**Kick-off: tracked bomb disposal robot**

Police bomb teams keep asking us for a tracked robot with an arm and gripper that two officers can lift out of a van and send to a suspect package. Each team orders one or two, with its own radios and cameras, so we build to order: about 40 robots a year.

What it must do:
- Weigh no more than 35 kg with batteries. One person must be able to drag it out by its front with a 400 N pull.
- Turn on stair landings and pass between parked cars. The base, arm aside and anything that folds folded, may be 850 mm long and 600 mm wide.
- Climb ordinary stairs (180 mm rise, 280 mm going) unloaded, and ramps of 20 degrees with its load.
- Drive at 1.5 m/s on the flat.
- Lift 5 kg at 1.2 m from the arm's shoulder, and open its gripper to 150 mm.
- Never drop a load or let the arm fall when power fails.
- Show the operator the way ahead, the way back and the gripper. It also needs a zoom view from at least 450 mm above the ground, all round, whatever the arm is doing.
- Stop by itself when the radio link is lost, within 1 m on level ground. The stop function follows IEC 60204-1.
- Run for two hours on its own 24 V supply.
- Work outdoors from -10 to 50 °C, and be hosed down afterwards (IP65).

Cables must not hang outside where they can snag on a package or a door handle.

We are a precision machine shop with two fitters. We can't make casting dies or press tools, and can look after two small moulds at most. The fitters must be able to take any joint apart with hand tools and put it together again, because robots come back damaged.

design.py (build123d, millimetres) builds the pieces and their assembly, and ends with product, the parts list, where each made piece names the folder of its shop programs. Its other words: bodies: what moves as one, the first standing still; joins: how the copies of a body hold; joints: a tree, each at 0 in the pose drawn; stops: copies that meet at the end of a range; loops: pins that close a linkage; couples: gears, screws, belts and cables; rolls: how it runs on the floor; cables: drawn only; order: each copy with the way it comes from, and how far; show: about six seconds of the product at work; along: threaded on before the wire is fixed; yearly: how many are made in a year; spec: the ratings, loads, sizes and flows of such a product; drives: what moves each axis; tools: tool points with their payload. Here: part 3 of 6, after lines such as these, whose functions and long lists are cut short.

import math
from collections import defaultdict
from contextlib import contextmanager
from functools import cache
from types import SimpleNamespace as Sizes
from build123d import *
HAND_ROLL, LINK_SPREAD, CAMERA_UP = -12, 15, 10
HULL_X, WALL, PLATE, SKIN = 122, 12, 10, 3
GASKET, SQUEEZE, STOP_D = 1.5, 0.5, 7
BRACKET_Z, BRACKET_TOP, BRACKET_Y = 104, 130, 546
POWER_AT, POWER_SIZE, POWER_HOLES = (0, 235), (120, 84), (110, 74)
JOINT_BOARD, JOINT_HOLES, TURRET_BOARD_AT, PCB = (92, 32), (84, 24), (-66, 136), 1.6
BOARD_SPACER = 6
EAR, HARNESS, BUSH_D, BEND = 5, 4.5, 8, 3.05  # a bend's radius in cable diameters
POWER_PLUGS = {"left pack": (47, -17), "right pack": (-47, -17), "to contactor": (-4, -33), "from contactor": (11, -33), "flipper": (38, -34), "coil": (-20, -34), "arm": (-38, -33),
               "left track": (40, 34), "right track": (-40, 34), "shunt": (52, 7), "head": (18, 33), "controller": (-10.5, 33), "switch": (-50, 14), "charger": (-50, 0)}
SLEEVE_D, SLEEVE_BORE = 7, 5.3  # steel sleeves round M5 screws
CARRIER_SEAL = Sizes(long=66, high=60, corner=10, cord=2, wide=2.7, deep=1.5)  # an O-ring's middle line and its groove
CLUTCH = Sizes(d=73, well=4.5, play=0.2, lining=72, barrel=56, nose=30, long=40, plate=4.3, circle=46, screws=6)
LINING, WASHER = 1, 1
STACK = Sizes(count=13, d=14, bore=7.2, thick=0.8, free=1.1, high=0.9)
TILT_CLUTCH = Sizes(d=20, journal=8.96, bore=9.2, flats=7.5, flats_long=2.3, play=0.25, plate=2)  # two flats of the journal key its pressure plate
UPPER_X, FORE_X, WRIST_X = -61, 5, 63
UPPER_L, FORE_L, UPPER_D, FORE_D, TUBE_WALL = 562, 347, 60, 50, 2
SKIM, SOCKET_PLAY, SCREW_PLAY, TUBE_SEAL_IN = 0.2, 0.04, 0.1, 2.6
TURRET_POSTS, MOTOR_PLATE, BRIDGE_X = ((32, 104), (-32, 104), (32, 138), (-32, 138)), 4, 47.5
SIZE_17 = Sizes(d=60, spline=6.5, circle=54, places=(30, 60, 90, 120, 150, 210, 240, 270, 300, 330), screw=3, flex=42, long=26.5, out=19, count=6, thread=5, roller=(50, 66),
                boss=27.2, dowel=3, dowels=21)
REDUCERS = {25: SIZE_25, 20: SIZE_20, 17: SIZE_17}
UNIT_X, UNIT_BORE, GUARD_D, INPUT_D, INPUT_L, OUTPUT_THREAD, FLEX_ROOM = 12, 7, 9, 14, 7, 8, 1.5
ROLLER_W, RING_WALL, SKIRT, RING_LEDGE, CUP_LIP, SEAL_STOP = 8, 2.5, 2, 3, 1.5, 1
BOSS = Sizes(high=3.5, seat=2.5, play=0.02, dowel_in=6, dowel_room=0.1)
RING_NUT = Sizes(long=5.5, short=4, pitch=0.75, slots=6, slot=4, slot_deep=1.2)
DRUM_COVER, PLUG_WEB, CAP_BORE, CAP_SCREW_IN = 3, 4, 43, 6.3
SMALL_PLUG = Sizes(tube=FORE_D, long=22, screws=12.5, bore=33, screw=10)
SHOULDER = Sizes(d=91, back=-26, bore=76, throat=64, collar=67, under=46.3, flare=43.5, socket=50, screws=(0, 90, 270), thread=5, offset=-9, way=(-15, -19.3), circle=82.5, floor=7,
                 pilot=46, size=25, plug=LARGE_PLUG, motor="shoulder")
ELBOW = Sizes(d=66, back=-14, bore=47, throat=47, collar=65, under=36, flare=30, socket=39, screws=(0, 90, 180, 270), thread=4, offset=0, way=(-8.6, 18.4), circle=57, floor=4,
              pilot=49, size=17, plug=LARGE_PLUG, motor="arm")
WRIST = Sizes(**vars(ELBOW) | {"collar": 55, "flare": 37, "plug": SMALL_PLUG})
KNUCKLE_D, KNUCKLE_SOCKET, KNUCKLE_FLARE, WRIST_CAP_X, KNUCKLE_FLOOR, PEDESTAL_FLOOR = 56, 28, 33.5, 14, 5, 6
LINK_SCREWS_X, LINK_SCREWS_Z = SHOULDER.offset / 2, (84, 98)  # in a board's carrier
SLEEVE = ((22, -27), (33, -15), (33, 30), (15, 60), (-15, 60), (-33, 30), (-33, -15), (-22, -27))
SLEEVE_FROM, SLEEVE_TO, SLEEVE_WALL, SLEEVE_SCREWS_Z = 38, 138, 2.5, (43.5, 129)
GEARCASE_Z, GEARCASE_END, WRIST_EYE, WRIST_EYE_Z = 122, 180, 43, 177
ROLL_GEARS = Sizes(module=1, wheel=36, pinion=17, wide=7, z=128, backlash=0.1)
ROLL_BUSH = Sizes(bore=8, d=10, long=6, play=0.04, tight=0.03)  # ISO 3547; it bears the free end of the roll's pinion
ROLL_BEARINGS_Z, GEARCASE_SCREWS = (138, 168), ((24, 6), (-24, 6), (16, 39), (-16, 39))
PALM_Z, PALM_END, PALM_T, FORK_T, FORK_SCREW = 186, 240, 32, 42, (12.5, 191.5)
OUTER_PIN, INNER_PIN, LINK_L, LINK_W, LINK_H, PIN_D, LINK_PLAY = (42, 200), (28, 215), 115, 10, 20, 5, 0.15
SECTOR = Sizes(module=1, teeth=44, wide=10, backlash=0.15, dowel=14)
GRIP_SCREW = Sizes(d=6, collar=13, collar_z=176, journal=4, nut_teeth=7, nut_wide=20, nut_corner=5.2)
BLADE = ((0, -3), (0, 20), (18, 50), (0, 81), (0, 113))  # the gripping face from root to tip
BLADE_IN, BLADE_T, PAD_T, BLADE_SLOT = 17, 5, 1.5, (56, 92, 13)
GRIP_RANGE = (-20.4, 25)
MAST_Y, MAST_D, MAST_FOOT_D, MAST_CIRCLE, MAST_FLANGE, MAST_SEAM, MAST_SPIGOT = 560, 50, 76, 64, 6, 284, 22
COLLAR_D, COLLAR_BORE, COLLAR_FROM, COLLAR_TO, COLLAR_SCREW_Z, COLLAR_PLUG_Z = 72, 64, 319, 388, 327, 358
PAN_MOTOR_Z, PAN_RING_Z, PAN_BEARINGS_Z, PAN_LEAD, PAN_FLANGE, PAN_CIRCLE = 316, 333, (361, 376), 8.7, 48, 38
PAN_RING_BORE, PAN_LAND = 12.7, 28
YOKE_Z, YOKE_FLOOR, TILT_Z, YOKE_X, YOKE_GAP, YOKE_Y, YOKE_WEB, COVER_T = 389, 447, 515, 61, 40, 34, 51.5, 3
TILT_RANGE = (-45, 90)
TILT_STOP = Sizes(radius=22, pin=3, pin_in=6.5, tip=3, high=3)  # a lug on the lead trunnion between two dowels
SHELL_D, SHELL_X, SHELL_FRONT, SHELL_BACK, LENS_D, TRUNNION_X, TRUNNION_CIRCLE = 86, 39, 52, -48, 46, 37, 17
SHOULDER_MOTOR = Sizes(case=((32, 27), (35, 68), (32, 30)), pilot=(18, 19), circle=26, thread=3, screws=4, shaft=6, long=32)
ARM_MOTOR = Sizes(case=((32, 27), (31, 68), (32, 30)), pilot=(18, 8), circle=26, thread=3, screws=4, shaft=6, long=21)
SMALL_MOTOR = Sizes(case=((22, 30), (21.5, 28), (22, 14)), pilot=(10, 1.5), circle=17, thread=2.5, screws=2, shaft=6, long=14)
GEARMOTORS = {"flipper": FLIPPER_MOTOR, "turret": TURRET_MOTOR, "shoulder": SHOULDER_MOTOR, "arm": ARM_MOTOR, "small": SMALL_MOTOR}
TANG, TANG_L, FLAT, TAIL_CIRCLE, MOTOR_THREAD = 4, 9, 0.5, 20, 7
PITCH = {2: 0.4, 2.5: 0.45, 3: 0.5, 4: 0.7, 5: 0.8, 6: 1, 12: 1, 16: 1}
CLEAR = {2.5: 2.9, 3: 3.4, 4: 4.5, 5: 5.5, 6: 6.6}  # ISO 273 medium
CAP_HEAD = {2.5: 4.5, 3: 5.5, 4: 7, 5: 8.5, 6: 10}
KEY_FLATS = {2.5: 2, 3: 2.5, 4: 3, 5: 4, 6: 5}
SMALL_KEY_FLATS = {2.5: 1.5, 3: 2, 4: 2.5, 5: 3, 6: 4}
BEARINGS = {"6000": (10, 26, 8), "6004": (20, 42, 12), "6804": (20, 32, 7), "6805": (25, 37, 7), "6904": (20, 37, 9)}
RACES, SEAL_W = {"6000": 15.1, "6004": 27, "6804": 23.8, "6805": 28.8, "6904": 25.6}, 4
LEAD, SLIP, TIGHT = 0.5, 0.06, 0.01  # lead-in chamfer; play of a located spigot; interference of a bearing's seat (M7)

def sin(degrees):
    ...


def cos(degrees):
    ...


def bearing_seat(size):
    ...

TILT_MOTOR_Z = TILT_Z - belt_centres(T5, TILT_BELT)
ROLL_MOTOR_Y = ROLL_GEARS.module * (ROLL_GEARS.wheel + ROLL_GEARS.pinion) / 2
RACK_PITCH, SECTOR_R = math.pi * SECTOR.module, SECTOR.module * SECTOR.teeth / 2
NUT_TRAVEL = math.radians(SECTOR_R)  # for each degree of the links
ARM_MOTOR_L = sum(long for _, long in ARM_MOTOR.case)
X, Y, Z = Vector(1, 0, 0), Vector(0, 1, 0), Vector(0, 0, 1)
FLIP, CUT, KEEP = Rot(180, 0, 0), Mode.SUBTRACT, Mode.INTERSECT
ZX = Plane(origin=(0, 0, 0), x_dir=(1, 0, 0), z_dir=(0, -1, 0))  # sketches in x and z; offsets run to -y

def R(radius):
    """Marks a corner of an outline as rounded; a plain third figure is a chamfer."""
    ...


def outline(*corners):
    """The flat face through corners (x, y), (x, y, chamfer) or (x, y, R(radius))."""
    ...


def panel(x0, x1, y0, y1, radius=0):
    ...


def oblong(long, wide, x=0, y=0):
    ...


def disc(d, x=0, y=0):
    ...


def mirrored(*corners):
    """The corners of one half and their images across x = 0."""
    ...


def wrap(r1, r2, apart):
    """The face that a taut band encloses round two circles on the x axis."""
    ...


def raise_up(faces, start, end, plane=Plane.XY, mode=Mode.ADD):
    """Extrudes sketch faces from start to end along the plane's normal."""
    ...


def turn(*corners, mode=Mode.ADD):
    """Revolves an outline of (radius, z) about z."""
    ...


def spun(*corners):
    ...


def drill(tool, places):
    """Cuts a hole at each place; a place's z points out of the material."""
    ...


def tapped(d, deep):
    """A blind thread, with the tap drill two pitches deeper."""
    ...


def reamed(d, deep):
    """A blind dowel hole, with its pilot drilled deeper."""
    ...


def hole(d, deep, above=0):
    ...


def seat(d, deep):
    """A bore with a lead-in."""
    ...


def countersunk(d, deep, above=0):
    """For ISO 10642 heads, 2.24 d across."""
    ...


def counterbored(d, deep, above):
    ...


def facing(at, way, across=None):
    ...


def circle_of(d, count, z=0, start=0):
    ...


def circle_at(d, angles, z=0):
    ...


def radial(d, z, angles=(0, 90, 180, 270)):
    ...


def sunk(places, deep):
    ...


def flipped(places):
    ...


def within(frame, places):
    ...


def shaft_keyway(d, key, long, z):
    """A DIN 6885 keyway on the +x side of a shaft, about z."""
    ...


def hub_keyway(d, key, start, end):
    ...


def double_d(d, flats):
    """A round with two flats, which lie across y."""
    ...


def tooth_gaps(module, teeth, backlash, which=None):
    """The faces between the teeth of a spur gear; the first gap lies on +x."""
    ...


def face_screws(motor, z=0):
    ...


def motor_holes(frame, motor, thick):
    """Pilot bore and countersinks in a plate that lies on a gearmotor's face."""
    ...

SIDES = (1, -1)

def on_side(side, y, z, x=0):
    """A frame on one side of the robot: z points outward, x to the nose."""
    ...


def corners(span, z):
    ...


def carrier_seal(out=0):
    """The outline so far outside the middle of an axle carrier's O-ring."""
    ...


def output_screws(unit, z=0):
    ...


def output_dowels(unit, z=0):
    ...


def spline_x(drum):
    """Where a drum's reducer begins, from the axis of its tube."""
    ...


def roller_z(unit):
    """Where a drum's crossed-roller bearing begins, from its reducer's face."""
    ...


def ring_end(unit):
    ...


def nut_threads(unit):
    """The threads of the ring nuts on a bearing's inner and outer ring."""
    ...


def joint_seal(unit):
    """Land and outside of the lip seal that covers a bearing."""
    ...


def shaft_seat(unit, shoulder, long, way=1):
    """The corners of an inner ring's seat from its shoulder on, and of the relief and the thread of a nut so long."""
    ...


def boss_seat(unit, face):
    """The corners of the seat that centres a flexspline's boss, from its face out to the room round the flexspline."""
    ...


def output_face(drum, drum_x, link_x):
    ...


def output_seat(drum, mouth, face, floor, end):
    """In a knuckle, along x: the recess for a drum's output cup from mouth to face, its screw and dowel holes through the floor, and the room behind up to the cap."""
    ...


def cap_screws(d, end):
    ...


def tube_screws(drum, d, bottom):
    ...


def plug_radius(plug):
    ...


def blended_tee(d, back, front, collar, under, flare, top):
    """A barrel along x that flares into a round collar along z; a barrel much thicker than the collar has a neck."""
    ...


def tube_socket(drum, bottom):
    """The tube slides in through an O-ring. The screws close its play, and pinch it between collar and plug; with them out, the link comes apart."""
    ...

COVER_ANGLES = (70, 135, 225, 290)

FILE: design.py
def output_cup(drum):
    """Stands in the bearing and centres the flexspline on it; it is bolted and dowelled between that and the next link. z = 0 is the reducer's face."""
    unit = REDUCERS[drum.size]
    low, end, room, r, lip = roller_z(unit), unit.long + drum.floor, unit.flex / 2 + FLEX_ROOM, nut_threads(unit)[0] / 2 - LEAD, joint_seal(unit)[0] / 2
    step = [(r, unit.long + 2, LEAD), (drum.pilot / 2, unit.long + 2)] * (drum.pilot < 2 * r)
    with BuildPart() as cup:
        turn((room, low - CUP_LIP, LEAD), (lip, low - CUP_LIP), (lip, low), *shaft_seat(unit, low, RING_NUT.long), *step, (drum.pilot / 2, end, LEAD), (BUSH_D / 2, end),
             (BUSH_D / 2, unit.long), *boss_seat(unit, unit.long))
        drill(hole(CLEAR[unit.thread], drum.floor), output_screws(unit, end))
        drill(hole(unit.dowel + BOSS.dowel_room, drum.floor), output_dowels(unit, end))
    return cup.part


@cache
def make_shoulder_cup():
    return output_cup(SHOULDER)


@cache
def make_drum_cup():
    return output_cup(ELBOW)


def drum_cover(drum):
    r = drum.bore / 2 - SLIP / 2
    with BuildPart() as cover:
        turn((0, 1), (r - 2, 1), (r - 2, -2), (r, -2, LEAD), (r, 0), (drum.d / 2, 0), (drum.d / 2, DRUM_COVER, R(1.2)), (0, DRUM_COVER))
        drill(countersunk(2.5, DRUM_COVER), circle_at(drum.circle, COVER_ANGLES, DRUM_COVER))
    return cover.part


@cache
def make_shoulder_cover():
    return drum_cover(SHOULDER)


@cache
def make_drum_cover():
    return drum_cover(ELBOW)


def plug_blank(plug):
    r = plug_radius(plug)
    return spun((0, 0), (r, 0, LEAD), (r, plug.long, LEAD), (plug.bore / 2, plug.long, LEAD), (plug.bore / 2, PLUG_WEB), (0, PLUG_WEB))


def motor_plug(drum):
    """Slides into a tube's end: it takes the collar's screws and carries the gearmotor, and the harness passes in its notch"""
    plug, (x, y) = drum.plug, drum.way
    r = plug_radius(plug)
    with BuildPart() as part:
        add(plug_blank(plug))
        raise_up(disc(SMALL_PLUG.bore, drum.offset), PLUG_WEB, plug.long, mode=CUT)
        motor_holes(Pos(drum.offset, 0, PLUG_WEB) * FLIP, GEARMOTORS[drum.motor], PLUG_WEB)
        drill(hole(drum.thread, r - plug.bore / 2 + 1), tube_screws(drum, 2 * r, 0))
        raise_up(Rot(0, 0, math.degrees(math.atan2(y, x))) * oblong(26.4, 6.4, 31.1), 0, plug.long, mode=CUT)
    return part.part


@cache
def make_shoulder_plug():
    return motor_plug(SHOULDER)


@cache
def make_large_plug():
    return motor_plug(ELBOW)


@cache
def make_small_plug():
    return motor_plug(WRIST)


def arm_tube(near, far, long):
    """Drawn tube whose ends are trued for the collars and plugs of the drums near and far."""
    r, trued = near.plug.tube / 2, near.plug.long + LEAD
    with BuildPart() as tube:
        with BuildSketch():
            Circle(r)
            Circle(r - TUBE_WALL, mode=CUT)
        extrude(amount=long)
        for drum, end in ((near, Pos()), (far, Pos(0, 0, long) * FLIP)):
            drill(spun((r + 1, 0), *tube_end(r, trued, 1), (r + 1, trued)), [end])
            drill(spun((0, 0), *tube_end(r - TUBE_WALL, trued, -1), (0, trued)), [end])
            drill(hole(drum.thread + SCREW_PLAY, 4), within(end, tube_screws(drum, 2 * r, 0)))
    return tube.part


def tube_end(r, long, out):
    """The corners of a trued face with its lead-in, on the outside (out = 1) or the inside (-1) of a tube."""
    return [(r - out * (SKIM + 0.3), 0), (r - out * SKIM, 1), (r - out * SKIM, long)]


@cache
def make_upper_arm_tube():
    return arm_tube(SHOULDER, ELBOW, UPPER_L - SHOULDER.socket - ELBOW.socket)


@cache
def make_forearm_tube():
    return arm_tube(WRIST, WRIST, FORE_L - WRIST.socket - KNUCKLE_SOCKET)


def tail_z(drum):
    return drum.socket + PLUG_WEB + ARM_MOTOR_L


BOARD_IN_CARRIER, CARRIER_BACK, LINK_T = facing((0, -4, 12 + JOINT_BOARD[0] / 2), Y, Z), -11, 2
LINK_SCREWS = [facing((LINK_SCREWS_X, CARRIER_BACK - LINK_T, z), -Y) for z in LINK_SCREWS_Z]


@cache
def make_board_carrier():
    """Screwed to a gearmotor's tail; it holds the joint's driver board in the tube"""
    posts = within(BOARD_IN_CARRIER, corners(JOINT_HOLES, 0))
    with BuildPart() as carrier:
        turn((5, 0), (16, 0), (16, 4), (5, 4))
        raise_up(panel(-15, 15, CARRIER_BACK, CARRIER_BACK + 3, 1), 0, 12 + JOINT_BOARD[0])
        add([at * hole(5.6, 5) for at in posts])
        drill(hole(1.7, 7), posts + LINK_SCREWS)
        drill(hole(CLEAR[3], 4), circle_of(TAIL_CIRCLE, 2, 4))
    return carrier.part


@cache
def make_carrier_link():
    """Joins the upper arm's two drives on the bench, so that their lead is plugged before the tube slides over both; x runs from the shoulder's axis"""
    holes = [at for z in LINK_SCREWS_Z for at in (tail_z(SHOULDER) + z, UPPER_L - tail_z(ELBOW) - z)]
    with BuildPart() as link:
        with BuildSketch():
            add(panel(min(holes) - 5, max(holes) + 5, -6, 6, 3))
            with Locations([(x, 0) for x in holes]):
                Circle(1.3, mode=CUT)
        extrude(amount=LINK_T)
    return link.part


@cache
def make_elbow_knuckle():
    """Joins the forearm's tube to the elbow's output."""
    half, top = KNUCKLE_D / 2, KNUCKLE_SOCKET + SMALL_PLUG.long
    with BuildPart() as knuckle:
        blended_tee(KNUCKLE_D, -half, half, WRIST.collar, top - 1, KNUCKLE_FLARE, top)
        output_seat(ELBOW, -half, output_face(ELBOW, UPPER_X, FORE_X), KNUCKLE_FLOOR, half)
        tube_socket(WRIST, KNUCKLE_SOCKET)
        drill(hole(BUSH_D, KNUCKLE_SOCKET - 15), [Pos(0, 0, KNUCKLE_SOCKET)])
        drill(hole(3, half - CAP_BORE / 2 + 1), cap_screws(KNUCKLE_D, half))
    return knuckle.part


# ================================================================ wrist
def sleeve_section(inset, radius):
    """The wrist's faceted outline, drawn in by inset."""
    points, moved = [Vector(*p) for p in SLEEVE], []
    for k, p in enumerate(points):
        a, b = (points[k - 1] - p).normalized(), (points[(k + 1) % len(points)] - p).normalized()
        q = p + (a + b).normalized() * inset / sin(a.get_angle(b) / 2)
        moved.append((q.X, q.Y, R(radius)))
    return outline(*moved)


def sleeve_screws(z):
    return [facing((s * SLEEVE[1][0], y, z), X * s) for s in SIDES for y in (20, -7)] + [facing((0, SLEEVE[3][1], z), Y)]


@cache
def make_wrist_knuckle():
    """Joins the wrist's sleeve to the wrist's output."""
    r, mouth, back = KNUCKLE_D / 2, FORE_X + spline_x(WRIST) + ring_end(SIZE_17) + 0.7 - WRIST_X, SLEEVE_FROM
    with BuildPart() as knuckle:
        raise_up(outline((-r, -r, R(r)), (r, -r, R(r)), (r, back), (-r, back)), mouth, WRIST_CAP_X, Plane.YZ)
        raise_up(sleeve_section(SLEEVE_WALL + 0.1, 6), back, back + 11)
        fillet(knuckle.edges().filter_by(Axis.X).sort_by_distance((0, r, back))[0], 8.2)
        raise_up(sleeve_section(SLEEVE_WALL + 8, 5.5), back + 3, back + 11, mode=CUT)
        output_seat(WRIST, mouth, output_face(WRIST, FORE_X, WRIST_X), KNUCKLE_FLOOR, WRIST_CAP_X)
        drill(hole(12, back - 12), [Pos(0, 0, back + 3)])
        drill(hole(3, r - CAP_BORE / 2 + 1), cap_screws(KNUCKLE_D, WRIST_CAP_X))
        drill(hole(3, 9), sunk(sleeve_screws(SLEEVE_SCREWS_Z[0]), SLEEVE_WALL))
    return knuckle.part


@cache
def make_wrist_sleeve():
    """The faceted hood round the roll and grip motors."""
    with BuildPart() as sleeve:
        with BuildSketch(Plane.XY.offset(SLEEVE_FROM)):
            add(sleeve_section(0, 4))
            add(sleeve_section(SLEEVE_WALL, 5.5), mode=CUT)
        extrude(amount=SLEEVE_TO - SLEEVE_FROM)
        drill(countersunk(3, SLEEVE_WALL), [at for z in SLEEVE_SCREWS_Z for at in sleeve_screws(z)])
    return sleeve.part


WRIST_CAMERA_SCREW = facing((0, WRIST_EYE + 14, 152), Y)
GEARCASE_FLOOR = ROLL_BEARINGS_Z[0] - 1.5
ROLL_BUSH_AT = Pos(0, ROLL_MOTOR_Y, GEARCASE_FLOOR)


@cache
def make_wrist_nose():
    """The gearcase with the roll bearings, and the camera's tube above it."""
    flange, room, (outside, wide) = SLEEVE_TO - 3, GEARCASE_FLOOR, bearing_seat("6804")
    body = ((30, -23.5, R(15)), (30, 27, R(10)))
    with BuildPart() as nose:
        raise_up(sleeve_section(SLEEVE_WALL + 0.1, 6), GEARCASE_Z, flange)
        raise_up(outline(*mirrored(*body, (14, 27, R(5.5)), (14, WRIST_EYE + 14, R(8)))), flange, WRIST_EYE_Z)
        raise_up(outline(*mirrored(*body)), WRIST_EYE_Z, GEARCASE_END)
        raise_up([disc(41), disc(22, 0, ROLL_MOTOR_Y)], GEARCASE_Z, room, mode=CUT)
        drill(seat(outside, ROLL_BEARINGS_Z[0] + wide - room), [Pos(0, 0, room) * FLIP])
        drill(seat(outside, GEARCASE_END - ROLL_BEARINGS_Z[1]), [Pos(0, 0, GEARCASE_END)])
        drill(hole(28, GEARCASE_END - room), [Pos(0, 0, GEARCASE_END)])
        drill(reamed(ROLL_BUSH.d, ROLL_BUSH.long + 0.5), [ROLL_BUSH_AT * FLIP])
        drill(hole(19.1, WRIST_EYE_Z - 4 - GEARCASE_Z), [Pos(0, WRIST_EYE, GEARCASE_Z) * FLIP])
        drill(hole(15, 5), [Pos(0, WRIST_EYE, WRIST_EYE_Z)])
        drill(hole(18.1, 2.2), [Pos(0, WRIST_EYE, WRIST_EYE_Z)])
        drill(tapped(3, 7), [Pos(x, y, GEARCASE_Z) * FLIP for x, y in GEARCASE_SCREWS])
        drill(tapped(3, 6.5), sunk(sleeve_screws(SLEEVE_SCREWS_Z[1])[:4], SLEEVE_WALL))
        drill(hole(3, 6), sunk(sleeve_screws(SLEEVE_SCREWS_Z[1])[4:], SLEEVE_WALL) + [WRIST_CAMERA_SCREW])
    return nose.part


WRIST_BUSH = Pos(0, WRIST_EYE + 2.2, GEARCASE_Z)
WRIST_MOTORS = [Pos(0, y, GEARCASE_Z - MOTOR_PLATE) * Rot(0, 0, 90) for y in (0, ROLL_MOTOR_Y)]


@cache
def make_wrist_motor_plate():
    with BuildPart() as plate:
        raise_up(sleeve_section(SLEEVE_WALL + 0.6, 6), GEARCASE_Z - MOTOR_PLATE, GEARCASE_Z)
        for frame in WRIST_MOTORS:
            motor_holes(frame, SMALL_MOTOR, MOTOR_PLATE)
        drill(hole(CLEAR[3], MOTOR_PLATE), [Pos(x, y, GEARCASE_Z) for x, y in GEARCASE_SCREWS])
        drill(hole(BUSH_D, MOTOR_PLATE), [WRIST_BUSH])
    return plate.part


FORK_SCREWS = [facing((sx * FORK_SCREW[0], sy * FORK_T / 2, FORK_SCREW[1]), Y * sy) for sx in SIDES for sy in SIDES]


FORK_END, THRUST_FLOOR = PALM_Z + 11, GRIP_SCREW.collar_z - 1.1


def roll_spindle_blank():
    z, seat_end, head = ROLL_GEARS.z, ROLL_BEARINGS_Z[1] + BEARINGS["6804"][2], GEARCASE_END + 1
    r, bore, floor = BEARINGS["6804"][0] / 2 + 0.005, GRIP_SCREW.collar / 2, THRUST_FLOOR
    return spun((5.5, z - 4), (r, z - 4, LEAD), (r, z - 2.3), (9.5, z - 2.3), (9.5, z - 1), (r, z - 1), (r, seat_end), (12, seat_end, 0.3), (12, head), (27, head), (27, FORK_END), (bore + LEAD, FORK_END),
                (bore + LEAD, PALM_Z), (bore, PALM_Z - LEAD), (bore, floor), (5.5, floor))


@cache
def make_roll_spindle():
    """Hollow for the grip's screw, whose O-ring runs in its mouth, with a fork that holds the palm."""
    z, end = ROLL_GEARS.z, FORK_END
    with BuildPart() as spindle:
        add(roll_spindle_blank())
        raise_up(panel(-18, 18, -FORK_T / 2, FORK_T / 2, 4), z - 4, end, mode=KEEP)
        raise_up(panel(-20, 20, -PALM_T / 2 - 0.03, PALM_T / 2 + 0.03), PALM_Z, end, mode=CUT)
        shaft_keyway(20, 4, 20, z)
        drill(countersunk(3, (FORK_T - PALM_T) / 2), FORK_SCREWS)
    return spindle.part


@cache
def make_roll_gear():
    g = ROLL_GEARS
    end = ROLL_BEARINGS_Z[0] - g.z
    with BuildPart() as gear:
        turn((10.02, 0, 0.3), (g.module * (g.wheel / 2 + 1), 0), (g.module * (g.wheel / 2 + 1), g.wide), (13.5, g.wide), (13.5, end - 0.8), (11.8, end - 0.8), (11.8, end), (10.02, end, 0.3))
        raise_up(tooth_gaps(g.module, g.wheel, g.backlash), 0, g.wide, mode=CUT)
        hub_keyway(20, 4, 0, end)
    return gear.part


PINION_HUB, PINION_BORE = 5, (SMALL_MOTOR.shaft + 0.02, TANG + 0.02)
PINION_END = GEARCASE_FLOOR + ROLL_BUSH.long - 0.5 - ROLL_GEARS.z

def roll_pinion_blank():
    tip, r = ROLL_GEARS.module * (ROLL_GEARS.pinion / 2 + 1), (ROLL_BUSH.bore - ROLL_BUSH.play) / 2
    return spun((TANG / 2, -PINION_HUB), (7, -PINION_HUB, 0.3), (7, 0), (tip, 0), (tip, ROLL_GEARS.wide), (r, ROLL_GEARS.wide), (r, PINION_END, LEAD), (TANG / 2, PINION_END))


@cache
def make_roll_pinion():
    """Both flats of the motor's shaft drive it; the set screw only keeps it on. Its journal takes most of the teeth's force off the motor's bearings"""
    g = ROLL_GEARS
    with BuildPart() as pinion:
        add(roll_pinion_blank())
        raise_up(double_d(*PINION_BORE), -PINION_HUB, PINION_END, mode=CUT)
        raise_up(tooth_gaps(g.module, g.pinion, g.backlash), 0, g.wide, mode=CUT)
        drill(hole(3, 6), radial(14, -PINION_HUB / 2, (90,)))
    return pinion.part


# ================================================================ gripper; its sketches lie in x and z
NUT_L = (GRIP_SCREW.nut_teeth - 0.25) * RACK_PITCH
WINDOW_FROM, WINDOW_TO = (round(INNER_PIN[1] + s * (NUT_L / 2 + 0.1) + end * NUT_TRAVEL, 1) for s, end in zip((-1, 1), GRIP_RANGE))
SLOT_Y = LINK_H / 2 + LINK_PLAY


def pin_holes(spots, high):
    drill(hole(PIN_D + 0.02, high), [facing((x, high / 2, z), Y) for x, z in spots])


@cache
def make_palm():
    """Slotted from both sides for the links, with a window that guides the rack nut."""
    x, z = OUTER_PIN
    with BuildPart() as palm:
        raise_up(outline(*mirrored((19, PALM_Z), (x + 13, z - 6, R(6.5)), (INNER_PIN[0] + 7, INNER_PIN[1] + 5, R(12)), (11, PALM_END, R(3)))), -PALM_T / 2, PALM_T / 2, ZX)
        for side in SIDES:
            raise_up(panel(-SLOT_Y, SLOT_Y, PALM_Z - 1, PALM_END + 1), side * 9, side * 60, Plane.YZ, CUT)
        raise_up(panel(-SLOT_Y, SLOT_Y, WINDOW_FROM, WINDOW_TO, 5.1), -10, 10, Plane.YZ, CUT)
        drill(hole(8, WINDOW_FROM - PALM_Z), [Pos(0, 0, WINDOW_FROM)])
        drill(hole(GRIP_SCREW.journal + 0.02, PALM_END - WINDOW_TO), [Pos(0, 0, PALM_END)])
        pin_holes([(s * x, z) for s in SIDES for x, z in (OUTER_PIN, INNER_PIN)], PALM_T)
        drill(hole(3, PALM_T / 2 - SLOT_Y), sunk(FORK_SCREWS, (FORK_T - PALM_T) / 2))
    return palm.part


RACK_X = INNER_PIN[0] - SECTOR_R


@cache
def rack_nut_blank():
    half, tip = GRIP_SCREW.nut_wide / 2, RACK_X + SECTOR.module
    with BuildPart() as nut:
        raise_up(panel(-half, half, -NUT_L / 2, NUT_L / 2, GRIP_SCREW.nut_corner), -tip, tip, Plane.YZ)
        drill(hole(GRIP_SCREW.d, NUT_L), [Pos(0, 0, NUT_L / 2)])
    return nut.part


@cache
def make_rack_nut():
    """Rides on the grip's screw with a rack on each side, whose teeth meet the sectors' along their whole width"""
    m, half, slope = SECTOR.module, RACK_PITCH / 4, sin(20) / cos(20)
    gap = outline((RACK_X - 1.25 * m, 1.25 * m * slope - half), (RACK_X + 2 * m, -2 * m * slope - half), (RACK_X + 2 * m, 2 * m * slope + half), (RACK_X - 1.25 * m, half - 1.25 * m * slope))
    gaps = [Pos(0, (k - GRIP_SCREW.nut_teeth / 2) * RACK_PITCH) * gap for k in range(GRIP_SCREW.nut_teeth + 1)]
    with BuildPart() as nut:
        add(rack_nut_blank())
        raise_up([Rot(0, 0, turned) * face for face in gaps for turned in (0, 180)], -GRIP_SCREW.nut_wide, GRIP_SCREW.nut_wide, ZX, CUT)
    return nut.part


def tang_slot(z):
    """Takes the flats of a small gearmotor's shaft, from below."""
    raise_up(panel(-8, 8, -TANG / 2 - 0.05, TANG / 2 + 0.05), z, z + TANG_L, mode=CUT)


SCREW_FROM, SCREW_SEAL_Z, THREAD_FROM = GEARCASE_Z + 2, GRIP_SCREW.collar_z + 4, PALM_Z + 8


def grip_screw_blank():
    r, collar, groove, journal = GRIP_SCREW.d / 2, GRIP_SCREW.collar / 2 - 0.1, GRIP_SCREW.collar / 2 - 1.2, GRIP_SCREW.journal / 2 - 0.015
    low, high = SCREW_SEAL_Z - 1.075, SCREW_SEAL_Z + 1.075
    return spun((0, SCREW_FROM), (5, SCREW_FROM, LEAD), (5, GRIP_SCREW.collar_z), (collar, GRIP_SCREW.collar_z, 0.3), (collar, low), (groove, low), (groove, high), (collar, high),
                (collar, PALM_Z - 1, 0.3), (r, PALM_Z - 1), (r, WINDOW_TO - 0.3, LEAD), (journal, WINDOW_TO - 0.3), (journal, PALM_END - 0.5, 0.3), (0, PALM_END - 0.5))


@cache
def make_grip_screw():
    """M6 where the nut runs; at its lead angle of 3.4 degrees it holds the grip without power. Its collar takes the thrust both ways and carries an O-ring"""
    with BuildPart() as screw:
        add(grip_screw_blank())
        tang_slot(SCREW_FROM)
    return screw.part


@cache
def sector_blank():
    """Its tang lies in the inner link"""
    tip, half, link = SECTOR_R + SECTOR.module, SECTOR.wide / 2, 90 + LINK_SPREAD
    with BuildPart() as part:
        with BuildSketch(Plane.XY.offset(-half)):
            tang = [(Rot(0, 0, link) * Pos(x, y)).position for x, y in ((19, -4.5), (19, 4.5), (-5, 4.5))]
            add(outline((34 * cos(45), -34 * sin(45)), (34, 0), (34 * cos(45), 34 * sin(45)), (3.5, 6, R(3.2)), *((p.X, p.Y, R(4)) for p in tang)))
            Circle(tip, mode=KEEP)
        extrude(amount=SECTOR.wide)
        drill(hole(PIN_D + 0.02, SECTOR.wide), [Pos(0, 0, half)])
        drill(hole(3, SECTOR.wide), circle_at(2 * SECTOR.dowel, [link], half))
    return part.part


@cache
def make_finger_sector():
    with BuildPart() as part:
        add(sector_blank())
        raise_up(tooth_gaps(SECTOR.module, SECTOR.teeth, SECTOR.backlash, range(-7, 8)), -SECTOR.wide, SECTOR.wide, mode=CUT)
    return part.part


@cache
def make_outer_link():
    with BuildPart() as link:
        raise_up(Rot(0, 0, 90) * oblong(LINK_L + LINK_W, LINK_W, LINK_L / 2), -LINK_H / 2, LINK_H / 2, ZX)
        pin_holes([(0, 0), (0, LINK_L)], LINK_H)
    return link.part


@cache
def make_inner_link():
    """A pair of bars joined at the finger's end; the sector lies between them."""
    half = SECTOR.wide / 2 + 0.05
    with BuildPart() as link:
        raise_up(Rot(0, 0, 90) * oblong(LINK_L + LINK_W, LINK_W, LINK_L / 2), -LINK_H / 2, LINK_H / 2, ZX)
        raise_up([panel(-half, half, -12, 24, 3.2), panel(-half, half, 32, LINK_L - 10, 3.2)], -LINK_W, LINK_W, Plane.YZ, CUT)
        pin_holes([(0, 0), (0, LINK_L)], LINK_H)
        drill(hole(2.98, LINK_H), [facing((0, LINK_H / 2, SECTOR.dowel), Y)])
    return link.part


FINGER_PIN = (OUTER_PIN[0] - INNER_PIN[0], OUTER_PIN[1] - INNER_PIN[1])


def blade_line(offset, inside, outside):
    """The zigzag of the gripping face moved outward by offset, with the radii of its hollow and of its two ridges."""
    points, line = [Vector(x - BLADE_IN, z) for x, z in BLADE], []
    for k, p in enumerate(points):
        ways = [(b - a).normalized() for a, b in zip(points[max(k - 1, 0):], points[max(k - 1, 0) + 1:k + 2])]
        normal = sum((Vector(w.Y, -w.X) for w in ways), Vector()).normalized()
        q = p + normal * offset / normal.dot(Vector(ways[0].Y, -ways[0].X))
        line.append((q.X, q.Y, R((0, outside, inside, outside, 0)[k])))
    return line


def blade_slot():
    middle, long, high = BLADE_SLOT
    raise_up(panel(-high / 2, high / 2, middle - long / 2 + 4, middle + long / 2, 5.5), -BLADE_IN - 1, 12, Plane.YZ, CUT)


@cache
def make_finger():
    """A slotted zigzag blade on a clevis; its origin is the inner link's pin."""
    front, back = blade_line(PAD_T, 6, 6), blade_line(PAD_T + BLADE_T, 11, 5.2)
    x, z = FINGER_PIN
    with BuildPart() as finger:
        raise_up(outline(*front, *reversed(back[1:]), (back[0][0], 9, R(5.2)), (3, 6.5, R(5)), (x + 9, z + 1, R(5.4)), (x - 1, z - 9, R(5.4)), (-4, front[0][1], R(5.2))), -PALM_T / 2, PALM_T / 2, ZX)
        raise_up(panel(-SLOT_Y, SLOT_Y, z - 16, 15, 5.2), back[0][0], x + 12, Plane.YZ, CUT)
        blade_slot()
        pin_holes([(0, 0), FINGER_PIN], PALM_T)
    return finger.part


@cache
def make_finger_pad():
    """The rubber lining of a finger's gripping face."""
    with BuildPart() as pad:
        raise_up(outline(*blade_line(0, 6 - PAD_T, 6 + PAD_T), *reversed(blade_line(PAD_T, 6, 6))), -PALM_T / 2, PALM_T / 2, ZX)
        blade_slot()
    return pad.part


PIN_GRIP = PALM_T + 0.2


@cache
def make_pivot_pin():
    """With a groove for a DIN 6799 clip."""
    r = PIN_D / 2 - 0.01
    with BuildPart() as pin:
        turn((0, 2), (4, 2, 0.6), (4, 0), (r, 0), (r, -PIN_GRIP), (2, -PIN_GRIP), (2, -PIN_GRIP - 0.8), (r, -PIN_GRIP - 0.8), (r, -PIN_GRIP - 2.5, 0.4), (0, -PIN_GRIP - 2.5))
    return pin.part


# ================================================================ mast and camera head; z is the height above the floor
MAST_FROM = BRACKET_TOP + MAST_FLANGE
MAST_SCREW_Z = (MAST_FROM + 10, MAST_SEAM - 10)
MAST_ANGLES = (90, 210, 330)
MAST_FIT = MAST_D / 2 - TUBE_WALL - 0.1
PAN_RING_SCREWS = circle_of(43, 2, PAN_RING_Z + 2, 45)
PAN_LEAD_IN = 14


@cache
def make_mast_foot():
    with BuildPart() as foot:
        turn((12, BRACKET_TOP - 3), (15 - SLIP / 2, BRACKET_TOP - 3, LEAD), (15 - SLIP / 2, BRACKET_TOP), (MAST_FOOT_D / 2, BRACKET_TOP), (MAST_FOOT_D / 2, MAST_FROM, 1), (MAST_FIT, MAST_FROM),
             (MAST_FIT, MAST_FROM + MAST_SPIGOT, LEAD), (17, MAST_FROM + MAST_SPIGOT), (17, MAST_FROM), (12, MAST_FROM))
        drill(hole(CLEAR[5], MAST_FLANGE), circle_of(MAST_CIRCLE, 4, MAST_FROM, 45))
        drill(hole(3, 7), radial(2 * MAST_FIT, MAST_SCREW_Z[0], MAST_ANGLES))
    return foot.part


@cache
def make_mast_tube():
    with BuildPart() as tube:
        with BuildSketch(Plane.XY.offset(MAST_FROM)):
            Circle(MAST_D / 2)
            Circle(MAST_D / 2 - TUBE_WALL, mode=CUT)
        extrude(amount=MAST_SEAM - MAST_FROM)
        drill(hole(CLEAR[3], 4), [at for z in MAST_SCREW_Z for at in radial(MAST_D, z, MAST_ANGLES)])
    return tube.part


@cache
def make_mast_head():
    """Holds the pan gearmotor inside the mast, and the slip ring and collar above it."""
    r, low, web = COLLAR_BORE / 2 - SLIP / 2, MAST_SEAM - MAST_SPIGOT, PAN_MOTOR_Z + MOTOR_PLATE
    with BuildPart() as head:
        turn((17.5, low), (MAST_FIT, low, LEAD), (MAST_FIT, MAST_SEAM), (MAST_D / 2, MAST_SEAM, LEAD), (MAST_D / 2, COLLAR_FROM + 2), (r, COLLAR_FROM + 2), (r, PAN_RING_Z, LEAD),
             (17.5, PAN_RING_Z), (17.5, web), (0, web), (0, PAN_MOTOR_Z), (17.5, PAN_MOTOR_Z))
        motor_holes(Pos(0, 0, PAN_MOTOR_Z), SMALL_MOTOR, MOTOR_PLATE)
        drill(hole(5, MOTOR_PLATE), [Pos(PAN_LEAD_IN, 0, web)])
        drill(tapped(3, 7), sunk(PAN_RING_SCREWS, 2))
        drill(hole(3 - PITCH[3], r - 16), radial(2 * r, COLLAR_SCREW_Z, (270,)))  # a key reaches the spindle's set screw through the front one
        drill(tapped(3, 7), radial(2 * r, COLLAR_SCREW_Z))
        drill(hole(3, 7), radial(2 * MAST_FIT, MAST_SCREW_Z[1], MAST_ANGLES))
    return head.part


@cache
def make_pan_collar():
    """Holds both pan bearings, and a lip seal above them. Through its plugged front hole a probe leads the slip ring's nipple into the spindle."""
    outside, wide = bearing_seat("6805")
    low, high = PAN_BEARINGS_Z
    with BuildPart() as collar:
        turn((COLLAR_BORE / 2, COLLAR_FROM, LEAD), (COLLAR_D / 2, COLLAR_FROM, LEAD), (COLLAR_D / 2, COLLAR_TO, LEAD), (outside / 2, COLLAR_TO, LEAD), (outside / 2, high), (16.5, high),
             (16.5, low + wide), (outside / 2, low + wide), (outside / 2, low, LEAD), (COLLAR_BORE / 2 - 1.5, low), (COLLAR_BORE / 2 - 1.5, PAN_RING_Z), (COLLAR_BORE / 2, PAN_RING_Z))
        drill(countersunk(3, 5), radial(COLLAR_D, COLLAR_SCREW_Z))
        drill(hole(3, 6), radial(COLLAR_D, COLLAR_PLUG_Z, (270,)))
    return collar.part


PAN_SCREWS, PAN_SPINDLE_FROM = flipped(circle_of(PAN_CIRCLE, 4, YOKE_Z, 45)), PAN_MOTOR_Z + 6
PAN_SHANK = PAN_RING_BORE / 2 - 0.02


def pan_spindle_blank():
    start, low, high = PAN_SPINDLE_FROM, PAN_BEARINGS_Z[0], PAN_BEARINGS_Z[1] + BEARINGS["6805"][2]
    r, seat_r = PAN_FLANGE / 2 - SLIP / 2, BEARINGS["6805"][0] / 2 + 0.005
    return spun((0, start), (PAN_SHANK, start, LEAD), (PAN_SHANK, low - 3.5), (seat_r, low - 3.5, LEAD), (seat_r, low - 1.3), (11.95, low - 1.3), (11.95, low), (seat_r, low), (seat_r, high),
                (PAN_LAND / 2, high, LEAD), (PAN_LAND / 2, YOKE_Z), (r, YOKE_Z), (r, YOKE_Z + 4, LEAD), (0, YOKE_Z + 4))


@cache
def make_pan_spindle():
    """A set screw clamps the gearmotor's tang in its slot, so the camera has no play there. The head's lead runs up through it from the slip ring"""
    with BuildPart() as spindle:
        add(pan_spindle_blank())
        tang_slot(PAN_SPINDLE_FROM)
        drill(hole(3, PAN_SHANK), radial(2 * PAN_SHANK, COLLAR_SCREW_Z, (270,)))
        drill(hole(4.4, YOKE_Z + 11 - PAN_BEARINGS_Z[0]), [Pos(-PAN_LEAD, 0, YOKE_Z + 4)])
        drill(countersunk(3, 4), PAN_SCREWS)
    return spindle.part


def yoke_side(inset=0, foot=16):
    r = YOKE_Y - inset
    return outline((-r, YOKE_Z + inset, R(foot)), (r, YOKE_Z + inset, R(foot)), (r, TILT_Z + r, R(r)), (-r, TILT_Z + r, R(r)))


def side_screws(side):
    return [facing((side * (YOKE_X + COVER_T), sy * (YOKE_Y - 4.2), z), X * side) for sy in SIDES for z in (YOKE_Z + 19, YOKE_Z + 73, TILT_Z + 2)]


TILT_WEB, YOKE_ROOM_Z = 5, YOKE_Z + 14
TILT_MOTOR = facing((YOKE_WEB - TILT_WEB, 0, TILT_MOTOR_Z), X, Z)
YOKE_PLUG = facing((0, -YOKE_Y, YOKE_Z + 36), -Y)
LUG_LEAN = math.degrees(math.asin((14.2 - TILT_STOP.tip) / TILT_STOP.radius))
LUG_HALF = 90 - LUG_LEAN - math.degrees(math.acos((14.2 + TILT_STOP.pin / 2) / TILT_STOP.radius))  # from the lug's middle to a dowel that it touches
STOP_PINS = [facing((-YOKE_WEB, -TILT_STOP.radius * cos(up), TILT_Z + TILT_STOP.radius * sin(up)), -X) for up in (TILT_RANGE[0] - LUG_HALF, TILT_RANGE[1] + LUG_HALF)]


@cache
def make_yoke():
    """Its base hides the tilt gearmotor, one arm the belt and the other the camera's lead."""
    outside, wide = bearing_seat("6805")
    with BuildPart() as yoke:
        raise_up(yoke_side(), -YOKE_X, YOKE_X, Plane.YZ)
        raise_up(panel(-YOKE_GAP, YOKE_GAP, YOKE_FLOOR, TILT_Z + 2 * YOKE_Y), -YOKE_Y, YOKE_Y, ZX, CUT)
        for side in SIDES:
            raise_up(yoke_side(8, 11), side * YOKE_WEB, side * YOKE_X, Plane.YZ, CUT)
            raise_up(panel(8 - YOKE_Y, YOKE_Y - 8, YOKE_FLOOR + 2, TILT_Z - TILT_STOP.radius - 5, 11), side * (YOKE_GAP + SKIN), side * YOKE_WEB, Plane.YZ, CUT)
            drill(seat(outside, wide), [on_side(side, 0, TILT_Z, YOKE_WEB)])
            drill(hole(32, YOKE_WEB - YOKE_GAP), [on_side(side, 0, TILT_Z, YOKE_WEB)])  # the lip seal's seat
            drill(tapped(2.5, 5.8), sunk(side_screws(side), COVER_T))
        raise_up(panel(8 - YOKE_Y, YOKE_Y - 8, YOKE_ROOM_Z, YOKE_FLOOR - 4, 11), -YOKE_WEB, YOKE_WEB - TILT_WEB, Plane.YZ, CUT)
        motor_holes(TILT_MOTOR, SMALL_MOTOR, TILT_WEB)
        drill(seat(PAN_FLANGE, 4), [Pos(0, 0, YOKE_Z) * FLIP])
        drill(tapped(3, 7), sunk(PAN_SCREWS, 4))
        drill(hole(10, YOKE_ROOM_Z - YOKE_Z), [Pos(-PAN_LEAD - 2, 0, YOKE_Z) * FLIP])
        drill(hole(4, 9), [YOKE_PLUG])
        drill(reamed(TILT_STOP.pin - 0.02, TILT_STOP.pin_in), STOP_PINS)
    return yoke.part


def yoke_cover(boss):
    """z = 0 lies on the yoke."""
    with BuildPart() as cover:
        raise_up(yoke_side(), 0, COVER_T)
        fillet(cover.faces().sort_by(Axis.Z)[-1].edges(), 1.2)
        if boss:
            add(Pos(0, TILT_Z) * spun((0, COVER_T), (16, COVER_T), (16, COVER_T + boss, R(2.5)), (0, COVER_T + boss)))
            drill(hole(26, COVER_T + boss - 3), [Pos(0, TILT_Z) * FLIP])
        drill(countersunk(2.5, COVER_T), [Pos(p.position.Y, p.position.Z, COVER_T) for p in side_screws(1)])
    return cover.part


@cache
def make_belt_cover():
    """Its boss houses the tilt's slip clutch."""
    return yoke_cover(15)


@cache
def make_lead_cover():
    return yoke_cover(0)


TRUNNION_L = YOKE_WEB - TRUNNION_X
TRUNNION_SCREWS = circle_of(TRUNNION_CIRCLE, 3, 7)


TILT_BELT_X = YOKE_WEB + 1 + LINING + 0.2


def trunnion_blank(*head):
    """Passes through a tilt bearing and its seal into the camera's shell"""
    return spun((12.5, 0, LEAD), (12.5, TRUNNION_L), (14.2, TRUNNION_L), *head)


JOURNAL_FROM, JOURNAL_TO = TRUNNION_L + 1, TRUNNION_L + 9 + TILT_CLUTCH.plate


def drive_trunnion_blank():
    r = TILT_CLUTCH.journal / 2
    return trunnion_blank((14.2, JOURNAL_FROM), (r, JOURNAL_FROM), (r, JOURNAL_TO, 0.3), (0, JOURNAL_TO), (0, 0)) - Pos(0, 0, JOURNAL_TO) * tapped(5, 10.5)


@cache
def make_drive_trunnion():
    """The tilt's pulley turns on its journal, between two linings; the flats on its end carry the clutch's plate."""
    with BuildPart() as part:
        add(drive_trunnion_blank())
        raise_up([panel(-5, 5, side * TILT_CLUTCH.flats / 2, side * 5) for side in SIDES], JOURNAL_TO - TILT_CLUTCH.flats_long, JOURNAL_TO, mode=CUT)
        drill(counterbored(2.5, 7, JOURNAL_FROM - 7), TRUNNION_SCREWS)
    return part.part


@cache
def make_tilt_clutch_plate():
    """Takes the outer lining's torque to the trunnion, so that none reaches the spring and its screw"""
    with BuildPart() as plate:
        raise_up(disc(TILT_CLUTCH.d), 0, TILT_CLUTCH.plate)
        with BuildSketch() as eye:
            add(double_d(TILT_CLUTCH.bore, TILT_CLUTCH.flats + TILT_CLUTCH.play))
            fillet(eye.vertices(), 1)
        extrude(amount=TILT_CLUTCH.plate, mode=CUT)
    return plate.part


def lead_trunnion_blank():
    low, top, r = TRUNNION_L + LEAD, TRUNNION_L + TILT_STOP.high, TILT_STOP.radius + TILT_STOP.tip + 1
    return trunnion_blank((14.2, low), (r, low), (r, top), (BUSH_D / 2, top, 1.6), (BUSH_D / 2, 0, LEAD))


@cache
def make_lead_trunnion():
    """Its lug ends the tilt at two dowels, which guards the lead; after the clutch has slipped, the controller finds its zero again there."""
    top = TRUNNION_L + TILT_STOP.high
    with BuildPart() as part:
        add(lead_trunnion_blank())
        raise_up(wrap(14.2, TILT_STOP.tip, TILT_STOP.radius), 0, top, mode=KEEP)
        drill(counterbored(2.5, 7, top - 7), TRUNNION_SCREWS)
    return part.part


BACK_SCREWS = [Pos(sx * 34, sy * 16, SHELL_BACK - 3) * FLIP for sx in SIDES for sy in SIDES]
BLOCK_SCREWS = [Pos(sx * 18, 0, SHELL_BACK - 3) * FLIP for sx in SIDES]


def trunnion_frame(side, x=TRUNNION_X):
    return facing((side * x, 0, 0), X * side, Z)


def camera_shell_blank():
    r, lens, web = SHELL_D / 2, LENS_D / 2, SHELL_FRONT - 8
    return spun((28, SHELL_BACK), (r, SHELL_BACK), (r, SHELL_FRONT, R(4)), (lens, SHELL_FRONT, LEAD), (lens, web), (28, web))


@cache
def make_camera_shell():
    """z is the line of sight, x the tilt axis."""
    r = SHELL_D / 2
    with BuildPart() as shell:
        add(camera_shell_blank())
        raise_up(panel(-SHELL_X, SHELL_X, -r, r), SHELL_BACK, SHELL_FRONT, mode=KEEP)
        raise_up(outline(*mirrored((14, -38.5, R(20)), (29.5, -27.5, R(10.5)), (29.5, 27.5, R(10.5)), (14, 38.5, R(20)))), SHELL_BACK, SHELL_FRONT - 8, mode=CUT)
        for side in SIDES:
            drill(seat(25.02, SHELL_X - TRUNNION_X), [trunnion_frame(side, SHELL_X)])
            drill(hole(2.5, 8), within(trunnion_frame(side), sunk(TRUNNION_SCREWS, 7)))
        drill(hole(BUSH_D, 8), [trunnion_frame(-1)])
        drill(tapped(3, 6), sunk(BACK_SCREWS, 3))
    return shell.part


@cache
def make_camera_back():
    with BuildPart() as back:
        with BuildSketch(Plane.XY.offset(SHELL_BACK - 3)):
            Circle(SHELL_D / 2)
            Rectangle(2 * SHELL_X, SHELL_D, mode=KEEP)
        extrude(amount=3)
        drill(countersunk(3, 3), BACK_SCREWS + BLOCK_SCREWS)
    return back.part


@cache
def make_lens_bezel():
    """Two bright rings in front of the window; bonded into the shell, whose front is z = 0."""
    r = LENS_D / 2 - SLIP / 2
    with BuildPart() as bezel:
        turn((19.05, -8), (r, -8, LEAD), (r, 0), (r + 1, 0), (r + 1, 1, 0.3), (21, 1), (20.5, -1.5), (17.5, -1.5), (15.5, -3), (15.5, -4), (19.05, -4))
    return bezel.part


# ================================================================ boards
def board(size, holes, d):
    with BuildPart() as pcb:
        with BuildSketch():
            RectangleRounded(*size, 2)
            with Locations(corners(holes, 0)):
                Circle(d / 2, mode=CUT)
        extrude(amount=PCB)
    return pcb.part


@cache
def make_power_board():
    with BuildPart() as pcb:
        add(board(POWER_SIZE, POWER_HOLES, 3.2))
        drill(hole(4.4, PCB), [Pos(*POWER_PLUGS[f"{way} contactor"], PCB) for way in ("to", "from")])  # under the terminals' screws
    return pcb.part


@cache
def make_joint_board():
    return board(JOINT_BOARD, JOINT_HOLES, 2.7)


# ================================================================ standard parts
def hexagon(flats):
    return outline(*((flats / 2 / cos(30) * cos(a), flats / 2 / cos(30) * sin(a)) for a in range(0, 360, 60)))


@cache
def make_cap_screw(d, long):
    with BuildPart() as screw:
        turn((0, -long), (d / 2, -long, 0.1 * d), (d / 2, 0), (CAP_HEAD[d] / 2, 0), (CAP_HEAD[d] / 2, d, 0.1 * d), (0, d))
        raise_up(hexagon(KEY_FLATS[d]), 0.45 * d, d, mode=CUT)
    return screw.part


@cache
def make_countersunk_screw(d, long):
    with BuildPart() as screw:
        turn((0, -long), (d / 2, -long, 0.1 * d), (d / 2, -0.62 * d), (1.12 * d, 0), (0, 0))
        raise_up(hexagon(SMALL_KEY_FLATS[d]), -0.44 * d, 0, mode=CUT)
    return screw.part


@cache
def make_button_screw(d, long):
    r, high = 0.95 * d, 0.55 * d
    with BuildPart() as screw:
        turn((0, -long), (d / 2, -long, 0.1 * d), (d / 2, 0), (r, 0), (r, high, R(0.46 * d)), (0, high))
        raise_up(hexagon(SMALL_KEY_FLATS[d]), 0.15 * d, high, mode=CUT)
    return screw.part


@cache
def make_hex_screw(d, long):
    """Threaded up to its head."""
    with BuildPart() as screw:
        turn((0, -long), (d / 2, -long, 0.12 * d), (d / 2, 0), (0, 0))
        raise_up(hexagon(1.6 * d), 0, 0.7 * d)
    return screw.part


@cache
def make_set_screw(d, long):
    with BuildPart() as screw:
        turn((0, -long), (d / 2, -long, 0.12 * d), (d / 2, 0), (0, 0))
        raise_up(hexagon(d / 2), -0.45 * d, 0, mode=CUT)
    return screw.part


@cache
def make_tapping_screw(d, long):
    with BuildPart() as screw:
        turn((0, -long), (0.2, -long), (d / 2, 0.8 * d - long), (d / 2, 0), (2.1, 0), (2.1, 1.8, R(0.8)), (0, 1.8))
        raise_up([panel(-1, 1, -0.25, 0.25), panel(-0.25, 0.25, -1, 1)], 0.8, 1.8, mode=CUT)
    return screw.part


@cache
def make_nut(d, flats, high, collar=0):
    """With a collar, a nylon-insert nut."""
    with BuildPart() as nut:
        raise_up(hexagon(flats), 0, high)
        raise_up(disc(d), 0, high, mode=CUT)
        if collar:
            turn((d / 2, high), (flats / 2 - 0.25, high), (flats / 2 - 0.25, high + collar, LEAD), (d / 2, high + collar))
    return nut.part


def ring(inside, outside, high, edge=0, bore_edge=0):
    with BuildPart() as part:
        turn((inside / 2, 0, bore_edge), (outside / 2, 0, edge), (outside / 2, high, edge), (inside / 2, high, bore_edge))
    return part.part


@cache
def make_cable_sleeve(long):
    return ring(6, BUSH_D - SLIP, long)


@cache
def make_screw_sleeve(long):
    return ring(SLEEVE_BORE, SLEEVE_D, long)


@cache
def make_board_spacer():
    return ring(3.2, 6, BOARD_SPACER)


@cache
def make_thrust_washer():
    return ring(10.2, GRIP_SCREW.collar - 0.2, 1)


@cache
def make_flipper_lining():
    return ring(CLUTCH.barrel + 0.4, CLUTCH.lining, LINING)


@cache
def make_tilt_lining():
    return ring(TILT_CLUTCH.bore, TILT_CLUTCH.d, LINING)


@cache
def make_washer():
    return ring(5.3, 10, WASHER)


@cache
def make_stop_washer():
    return ring(4.3, STOP_D, GASKET - SQUEEZE)


@cache
def make_sealing_washer():
    """Steel, with a bonded rubber lip that closes on the screw."""
    return ring(5.1, 10, 1)


@cache
def make_roll_bush():
    return ring(ROLL_BUSH.bore, ROLL_BUSH.d + ROLL_BUSH.tight, ROLL_BUSH.long, 0.3)


@cache
def make_roll_washer():
    return ring(20.1, 26, 1)


@cache
def make_inner_ring(size):
    return ring(BEARINGS[size][0], RACES[size], BEARINGS[size][2], bore_edge=0.3)


@cache
def make_outer_ring(size):
    return ring(RACES[size] + 0.1, *BEARINGS[size][1:], 0.3)


@cache
def make_roller_ring(size, outer):
    """One ring of the crossed-roller bearing round a reducer of that size."""
    bore, outside = REDUCERS[size].roller
    middle = (bore + outside) / 2
    return ring(middle + 0.1, outside, ROLLER_W, 0.3) if outer else ring(bore, middle, ROLLER_W, bore_edge=0.3)


@cache
def make_lip_seal(bore, outside):
    r, out = bore / 2, outside / 2 + 0.1
    with BuildPart() as seal:
        turn((r + 0.5, 0), (out, 0, 0.3), (out, SEAL_W), (out - 1.2, SEAL_W), (out - 1.2, 1.2), (r + 1.4, 1.2), (r + 1.2, 3.4), (r + 0.4, 3.4), (r - 0.15, 2.6))
    return seal.part


@cache
def make_o_ring(bore):
    with BuildPart() as seal:
        Torus((bore + 1.5) / 2, 1.5 / 2)
    return seal.part


@cache
def make_carrier_o_ring():
    """As it lies in the wall's groove."""
    path = carrier_seal()
    with BuildPart() as seal:
        sweep(Plane(path @ 0, z_dir=path % 0) * disc(CARRIER_SEAL.cord), path)
    return seal.part


@cache
def make_key(size, long, square=False):
    """DIN 6885 A, or B with square ends; z runs along the shaft, and x = 0 lies in the keyway."""
    with BuildPart() as key:
        raise_up(panel(-size / 2, size / 2, -long / 2, long / 2, 0 if square else size / 2), 0, size, Plane.YZ)
    return key.part


@cache
def make_circlip(groove, thick):
    """DIN 471."""
    with BuildPart() as clip:
        raise_up([disc(groove + 4, -0.6), disc(4.6, groove / 2 + 1.2, 3), disc(4.6, groove / 2 + 1.2, -3)], 0, thick)
        raise_up([disc(groove), panel(0, groove, -0.8, 0.8), disc(2, groove / 2 + 1.6, 3), disc(2, groove / 2 + 1.6, -3)], 0, thick, mode=CUT)
    return clip.part


@cache
def make_e_clip():
    with BuildPart() as clip:
        raise_up(disc(9), 0, 0.7)
        raise_up([disc(4), outline((0, -1.65), (1.5, -1.65), (5, -2.6), (5, 2.6), (1.5, 1.65), (0, 1.65))], 0, 0.7, mode=CUT)
    return clip.part


@cache
def make_dowel(d, long):
    with BuildPart() as dowel:
        turn((0, 0), (d / 2, 0, 0.1 * d), (d / 2, long, 0.1 * d), (0, long))
    return dowel.part


@cache
def make_screw_bush():
    with BuildPart() as bush:
        turn((GRIP_SCREW.d / 2 + 0.02, -6), (4.015, -6, 0.3), (4.015, 0), (6, 0), (6, 1), (GRIP_SCREW.d / 2 + 0.02, 1))
    return bush.part


@cache
def make_disc_spring(thick, high):
    """As it sits under a clutch's screw."""
    with BuildPart() as spring:
        turn((2.6, high - thick), (7.5, 0), (7.5, thick), (4.3, high), (2.6, high))
    return spring.part


@cache
def make_spring_stack():
    """As it sits on its sleeve: the discs meet at their bores and their rims in turn."""
    bore, rim, high, dish, land = STACK.bore / 2, STACK.d / 2, STACK.high, STACK.high - STACK.thick, 0.5
    gaps = lambda edge, touch, first: [corner for k in range(first, STACK.count, 2) for corner in ((edge, k * high - dish), (touch, k * high), (edge, k * high + dish))]
    top = STACK.count * high
    with BuildPart() as stack:
        turn((bore, dish), (rim - land, 0), (rim, 0), *gaps(rim, bore + land, 1), (rim, top - dish), (bore + land, top), (bore, top), *reversed(gaps(bore, rim - land, 2)))
    return stack.part


@cache
def make_window(d, thick):
    with BuildPart() as glass:
        raise_up(disc(d), 0, thick)
    return glass.part


# ================================================================ bought drives
TAIL_FRAME = Pos(0, 0, -ARM_MOTOR_L) * FLIP


@cache
def make_gearmotor(motor_name):
    """Planetary head, motor, and brake with encoder, behind the face at z = 0."""
    motor = GEARMOTORS[motor_name]
    bore, (pilot, high), z, steps = motor.shaft / 2 + 0.05, motor.pilot, 0, []
    for d, long in motor.case:
        steps += [(d / 2, z), (d / 2, z - long)]
        z -= long
    with BuildPart() as case:
        turn((0, -8), (bore, -8), (bore, high), (pilot / 2, high, 0.3), (pilot / 2, 0), *steps, (0, z))
        drill(hole(motor.thread, MOTOR_THREAD + 1), face_screws(motor))
        if motor in (ARM_MOTOR, SHOULDER_MOTOR):
            drill(hole(3, MOTOR_THREAD + 1), within(TAIL_FRAME, circle_of(TAIL_CIRCLE, 2)))
    return case.part
